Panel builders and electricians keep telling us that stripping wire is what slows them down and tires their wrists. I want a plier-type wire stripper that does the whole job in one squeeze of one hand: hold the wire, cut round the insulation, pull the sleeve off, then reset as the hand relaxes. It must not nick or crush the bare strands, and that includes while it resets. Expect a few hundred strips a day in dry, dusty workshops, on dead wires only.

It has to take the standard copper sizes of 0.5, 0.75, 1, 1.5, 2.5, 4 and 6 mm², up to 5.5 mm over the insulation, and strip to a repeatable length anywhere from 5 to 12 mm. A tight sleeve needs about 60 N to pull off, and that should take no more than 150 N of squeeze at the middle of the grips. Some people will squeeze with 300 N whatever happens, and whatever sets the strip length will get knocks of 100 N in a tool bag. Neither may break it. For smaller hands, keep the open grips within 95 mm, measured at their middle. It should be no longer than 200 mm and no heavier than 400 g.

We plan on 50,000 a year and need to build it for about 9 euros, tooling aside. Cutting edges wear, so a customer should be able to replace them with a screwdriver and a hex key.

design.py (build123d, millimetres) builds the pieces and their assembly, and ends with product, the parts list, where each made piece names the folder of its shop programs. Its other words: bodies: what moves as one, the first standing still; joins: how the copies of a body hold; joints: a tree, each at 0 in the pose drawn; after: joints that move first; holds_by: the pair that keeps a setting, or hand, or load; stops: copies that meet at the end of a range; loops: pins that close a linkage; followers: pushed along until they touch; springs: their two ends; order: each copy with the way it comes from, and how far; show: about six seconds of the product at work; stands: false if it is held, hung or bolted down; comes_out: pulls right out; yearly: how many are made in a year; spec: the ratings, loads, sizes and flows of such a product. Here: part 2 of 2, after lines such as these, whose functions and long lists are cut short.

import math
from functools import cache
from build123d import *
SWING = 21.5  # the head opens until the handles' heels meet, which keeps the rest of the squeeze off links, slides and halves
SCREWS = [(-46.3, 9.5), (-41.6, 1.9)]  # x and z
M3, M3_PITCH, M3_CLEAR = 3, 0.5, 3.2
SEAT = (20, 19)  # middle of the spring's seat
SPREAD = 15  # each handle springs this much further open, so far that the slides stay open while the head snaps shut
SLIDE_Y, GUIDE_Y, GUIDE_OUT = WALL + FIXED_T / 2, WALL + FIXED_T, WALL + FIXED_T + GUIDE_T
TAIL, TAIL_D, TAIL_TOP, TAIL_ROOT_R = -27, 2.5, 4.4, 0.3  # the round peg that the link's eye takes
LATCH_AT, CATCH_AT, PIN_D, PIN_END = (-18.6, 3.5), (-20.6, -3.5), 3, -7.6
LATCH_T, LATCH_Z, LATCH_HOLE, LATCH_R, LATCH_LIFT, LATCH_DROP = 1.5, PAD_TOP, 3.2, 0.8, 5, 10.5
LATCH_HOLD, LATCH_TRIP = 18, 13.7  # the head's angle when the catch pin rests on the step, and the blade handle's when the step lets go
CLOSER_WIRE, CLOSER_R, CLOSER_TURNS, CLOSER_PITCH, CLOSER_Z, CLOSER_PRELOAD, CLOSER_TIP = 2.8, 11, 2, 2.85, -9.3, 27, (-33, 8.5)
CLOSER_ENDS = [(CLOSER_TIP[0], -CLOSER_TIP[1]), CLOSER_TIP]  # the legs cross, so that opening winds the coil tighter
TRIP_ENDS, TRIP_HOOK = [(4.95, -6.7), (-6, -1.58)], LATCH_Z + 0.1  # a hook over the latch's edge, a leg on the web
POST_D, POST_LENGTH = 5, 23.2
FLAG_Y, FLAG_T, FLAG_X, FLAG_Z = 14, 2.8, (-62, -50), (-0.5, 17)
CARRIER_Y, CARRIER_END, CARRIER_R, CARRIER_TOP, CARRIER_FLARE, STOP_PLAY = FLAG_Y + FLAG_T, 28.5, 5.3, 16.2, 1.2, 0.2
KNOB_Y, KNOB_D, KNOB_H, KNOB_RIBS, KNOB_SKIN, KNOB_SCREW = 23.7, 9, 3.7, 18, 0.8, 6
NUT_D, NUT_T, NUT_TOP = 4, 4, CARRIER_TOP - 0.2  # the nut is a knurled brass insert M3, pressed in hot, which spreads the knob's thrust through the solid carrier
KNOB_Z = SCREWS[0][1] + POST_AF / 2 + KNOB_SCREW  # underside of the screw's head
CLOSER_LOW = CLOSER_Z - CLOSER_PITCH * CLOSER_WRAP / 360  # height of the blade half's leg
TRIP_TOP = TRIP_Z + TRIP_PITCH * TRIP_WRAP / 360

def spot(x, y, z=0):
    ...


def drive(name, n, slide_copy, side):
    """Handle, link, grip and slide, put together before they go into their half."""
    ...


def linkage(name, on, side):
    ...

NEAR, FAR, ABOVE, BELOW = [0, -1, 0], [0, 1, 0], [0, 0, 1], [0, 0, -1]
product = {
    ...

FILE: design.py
    "joints": [
        {"name": "head", "type": "hinge", "on": "clamp half", "moves": "blade half", "at": spot(0, 0), "axis": BELOW, "range": [0, SWING]},
        *linkage("clamp", "clamp half", -1),
        *linkage("blade", "blade half", 1),
        {"name": "latch", "type": "hinge", "on": "blade half", "moves": "latch", "at": spot(*LATCH_AT, LATCH_Z), "axis": BELOW, "range": [-LATCH_LIFT, LATCH_DROP]},
        {"name": "length stop", "type": "slide", "on": "blade half", "moves": "length stop", "at": spot(SCREWS[0][0], KNOB_Y, SCREWS[0][1]), "axis": FAR,
         "range": [GUIDE_OUT - FLAG_Y, GUIDE_OUT + POST_LENGTH - CARRIER_Y], "comes_out": True, "after": {"knob": 360}, "holds_by": ["Knob screw-1", "Stop post-1"]},
        {"name": "knob", "type": "screw", "on": "length stop", "moves": "knob", "at": spot(SCREWS[0][0], KNOB_Y, KNOB_Z), "axis": ABOVE, "pitch": M3_PITCH, "range": [0, 360 * (NUT_TOP - KNOB_Z + KNOB_SCREW) / M3_PITCH], "comes_out": True},
    ],
    "loops": [{"between": [f"{name} link", f"{name} slide"], "at": spot(TAIL, side * SLIDE_Y), "axis": ABOVE} for name, side in (("clamp", -1), ("blade", 1))],
    "followers": [{"joint": "latch", "between": ["Latch-1", "Catch pin-1", "Handle-2"], "toward": 1}],

    "stops": [
        {"joint": "head", "at": 0, "between": ["Clamp half-1", "Blade half-1"]},
        {"joint": "head", "at": SWING, "between": ["Handle-1", "Handle-2"]},
        *[{"joint": "clamp handle", "at": at, "between": ["Moving jaw-1", "Clamp half-1"]} for at in (0, SPREAD)],
        *[{"joint": "blade handle", "at": at, "between": ["Moving blade-1", "Blade half-1"]} for at in (0, SPREAD)],
        {"joint": "length stop", "at": GUIDE_OUT - FLAG_Y, "between": ["Length stop-1", "Guide-2"]},
        {"joint": "knob", "at": 0, "between": ["Knob screw-1", "Stop post-1"]},
    ],
    "springs": [
        {"copy": "Handle spring-1", "from": ["clamp handle", spot(SEAT[0], -SEAT[1])], "to": ["blade handle", spot(*SEAT)]},
        {"copy": "Closing spring-1", "from": ["clamp half", spot(*CLOSER_ENDS[0], CLOSER_Z)], "to": ["blade half", spot(*CLOSER_ENDS[1], CLOSER_LOW)]},
        {"copy": "Latch spring-1", "from": ["latch", spot(*Vector(LATCH_AT) + Vector(*TRIP_ENDS[0], TRIP_HOOK))], "to": ["blade half", spot(*Vector(LATCH_AT) + Vector(*TRIP_ENDS[1], TRIP_TOP))]},
    ],
    "order": [
        {"put": ["Clamp half-1"]},
        {"put": ["Catch pin-1"], "from": BELOW, "travel": 10},
        drive("clamp drive", 1, "Moving jaw-1", -1),
        {"put": ["@clamp drive"], "from": NEAR, "travel": 45},
        {"put": ["Fixed jaw-1"], "from": NEAR, "travel": 30},
        {"put": ["Guide-1"], "from": NEAR, "travel": 30},
        {"put": ["Lock washer-1", "Lock washer-2"], "from": NEAR, "travel": 30},
        {"put": ["Head screw-1", "Head screw-2"], "from": NEAR, "travel": 30},
        {"put": ["Handle spring-1"], "from": FAR, "travel": 30},
        {"group": "sprung latch", "steps": [{"put": ["Latch-1"]}, {"put": ["Latch spring-1"], "from": ABOVE, "travel": 10}]},
        drive("blade drive", 2, "Moving blade-1", 1),
        {"group": "blade side", "steps": [
            {"put": ["Blade half-1"]},
            {"put": ["@sprung latch"], "from": FAR, "travel": 50},
            {"put": ["Latch pin-1"], "from": BELOW, "travel": 15},
            {"put": ["@blade drive"], "from": FAR, "travel": 45},
            *[{"put": [copy], "from": FAR, "travel": 30} for copy in ("Fixed blade-1", "Guide-2", "Lock washer-3", "Head screw-3", "Stop post-1")],
            {"put": ["Post screw-1"], "from": NEAR, "travel": 20}]},
        {"put": ["@blade side"], "from": FAR, "travel": 45},
        {"put": ["Pivot-1"], "from": ABOVE, "travel": 35},
        {"put": ["Closing spring-1"], "path": [[0.95, 0, 0], [0, 0, -15]]},
        *[{"put": [copy], "from": BELOW, "travel": 15} for copy in ("Spring cover-1", "Lock washer-4", "Cover screw-1")],
        {"group": "thumb screw", "steps": [{"put": ["Knob screw-1"]}, {"put": ["Knob-1"], "from": ABOVE, "travel": 10}]},
        {"group": "stop", "steps": [{"put": ["Length stop-1"]}, {"put": ["Stop nut-1"], "from": ABOVE, "travel": 10}]},
        {"put": ["@stop"], "from": FAR, "travel": 25},
        {"put": ["@thumb screw"], "from": ABOVE, "travel": 10},
    ],
    "spec": {
        "size": [180, None, 36], "grams": 290,
        "work": [{"drive": "blade handle", "by": "hand", "out": "blade slide", "travel": 5.5, "newtons": 120},
                 {"drive": "clamp handle", "by": "hand", "out": "clamp slide", "travel": 5.5, "newtons": 120}],
        # A hand's full 300 N in the middle of the grips, and a knock on the stop post
        "loads": [{"joint": "blade handle", "newton_metres": 19}, {"joint": "clamp handle", "newton_metres": 19},
                  {"on": "Stop post-1", "newtons": 100, "way": BELOW, "at": spot(SCREWS[0][0], KNOB_Y, SCREWS[0][1])}],
    },
    "show": [
        {"move": {"knob": 360}, "seconds": 0.4},
        {"move": {"length stop": 4}, "seconds": 0.4},
        {"move": {"knob": 0}, "seconds": 0.4},
        {"move": {"clamp handle": SPREAD, "blade handle": SPREAD}, "seconds": 0.6},
        {"move": {"clamp handle": 0, "blade handle": 0}, "seconds": 1},
        {"move": {"head": SWING - 0.5}, "seconds": 1.2},
        {"move": {"head": LATCH_HOLD + 0.1}, "seconds": 0.3},
        {"move": {"clamp handle": SPREAD, "blade handle": LATCH_TRIP}, "seconds": 1},
        # The head snaps shut while the hand is still, which takes half of its angle from each handle
        {"move": {"head": 0, "clamp handle": SPREAD - LATCH_HOLD / 2, "blade handle": LATCH_TRIP - LATCH_HOLD / 2}, "seconds": 0.4},
        {"move": {"clamp handle": 0, "blade handle": 0}, "seconds": 0.6},
    ],
}
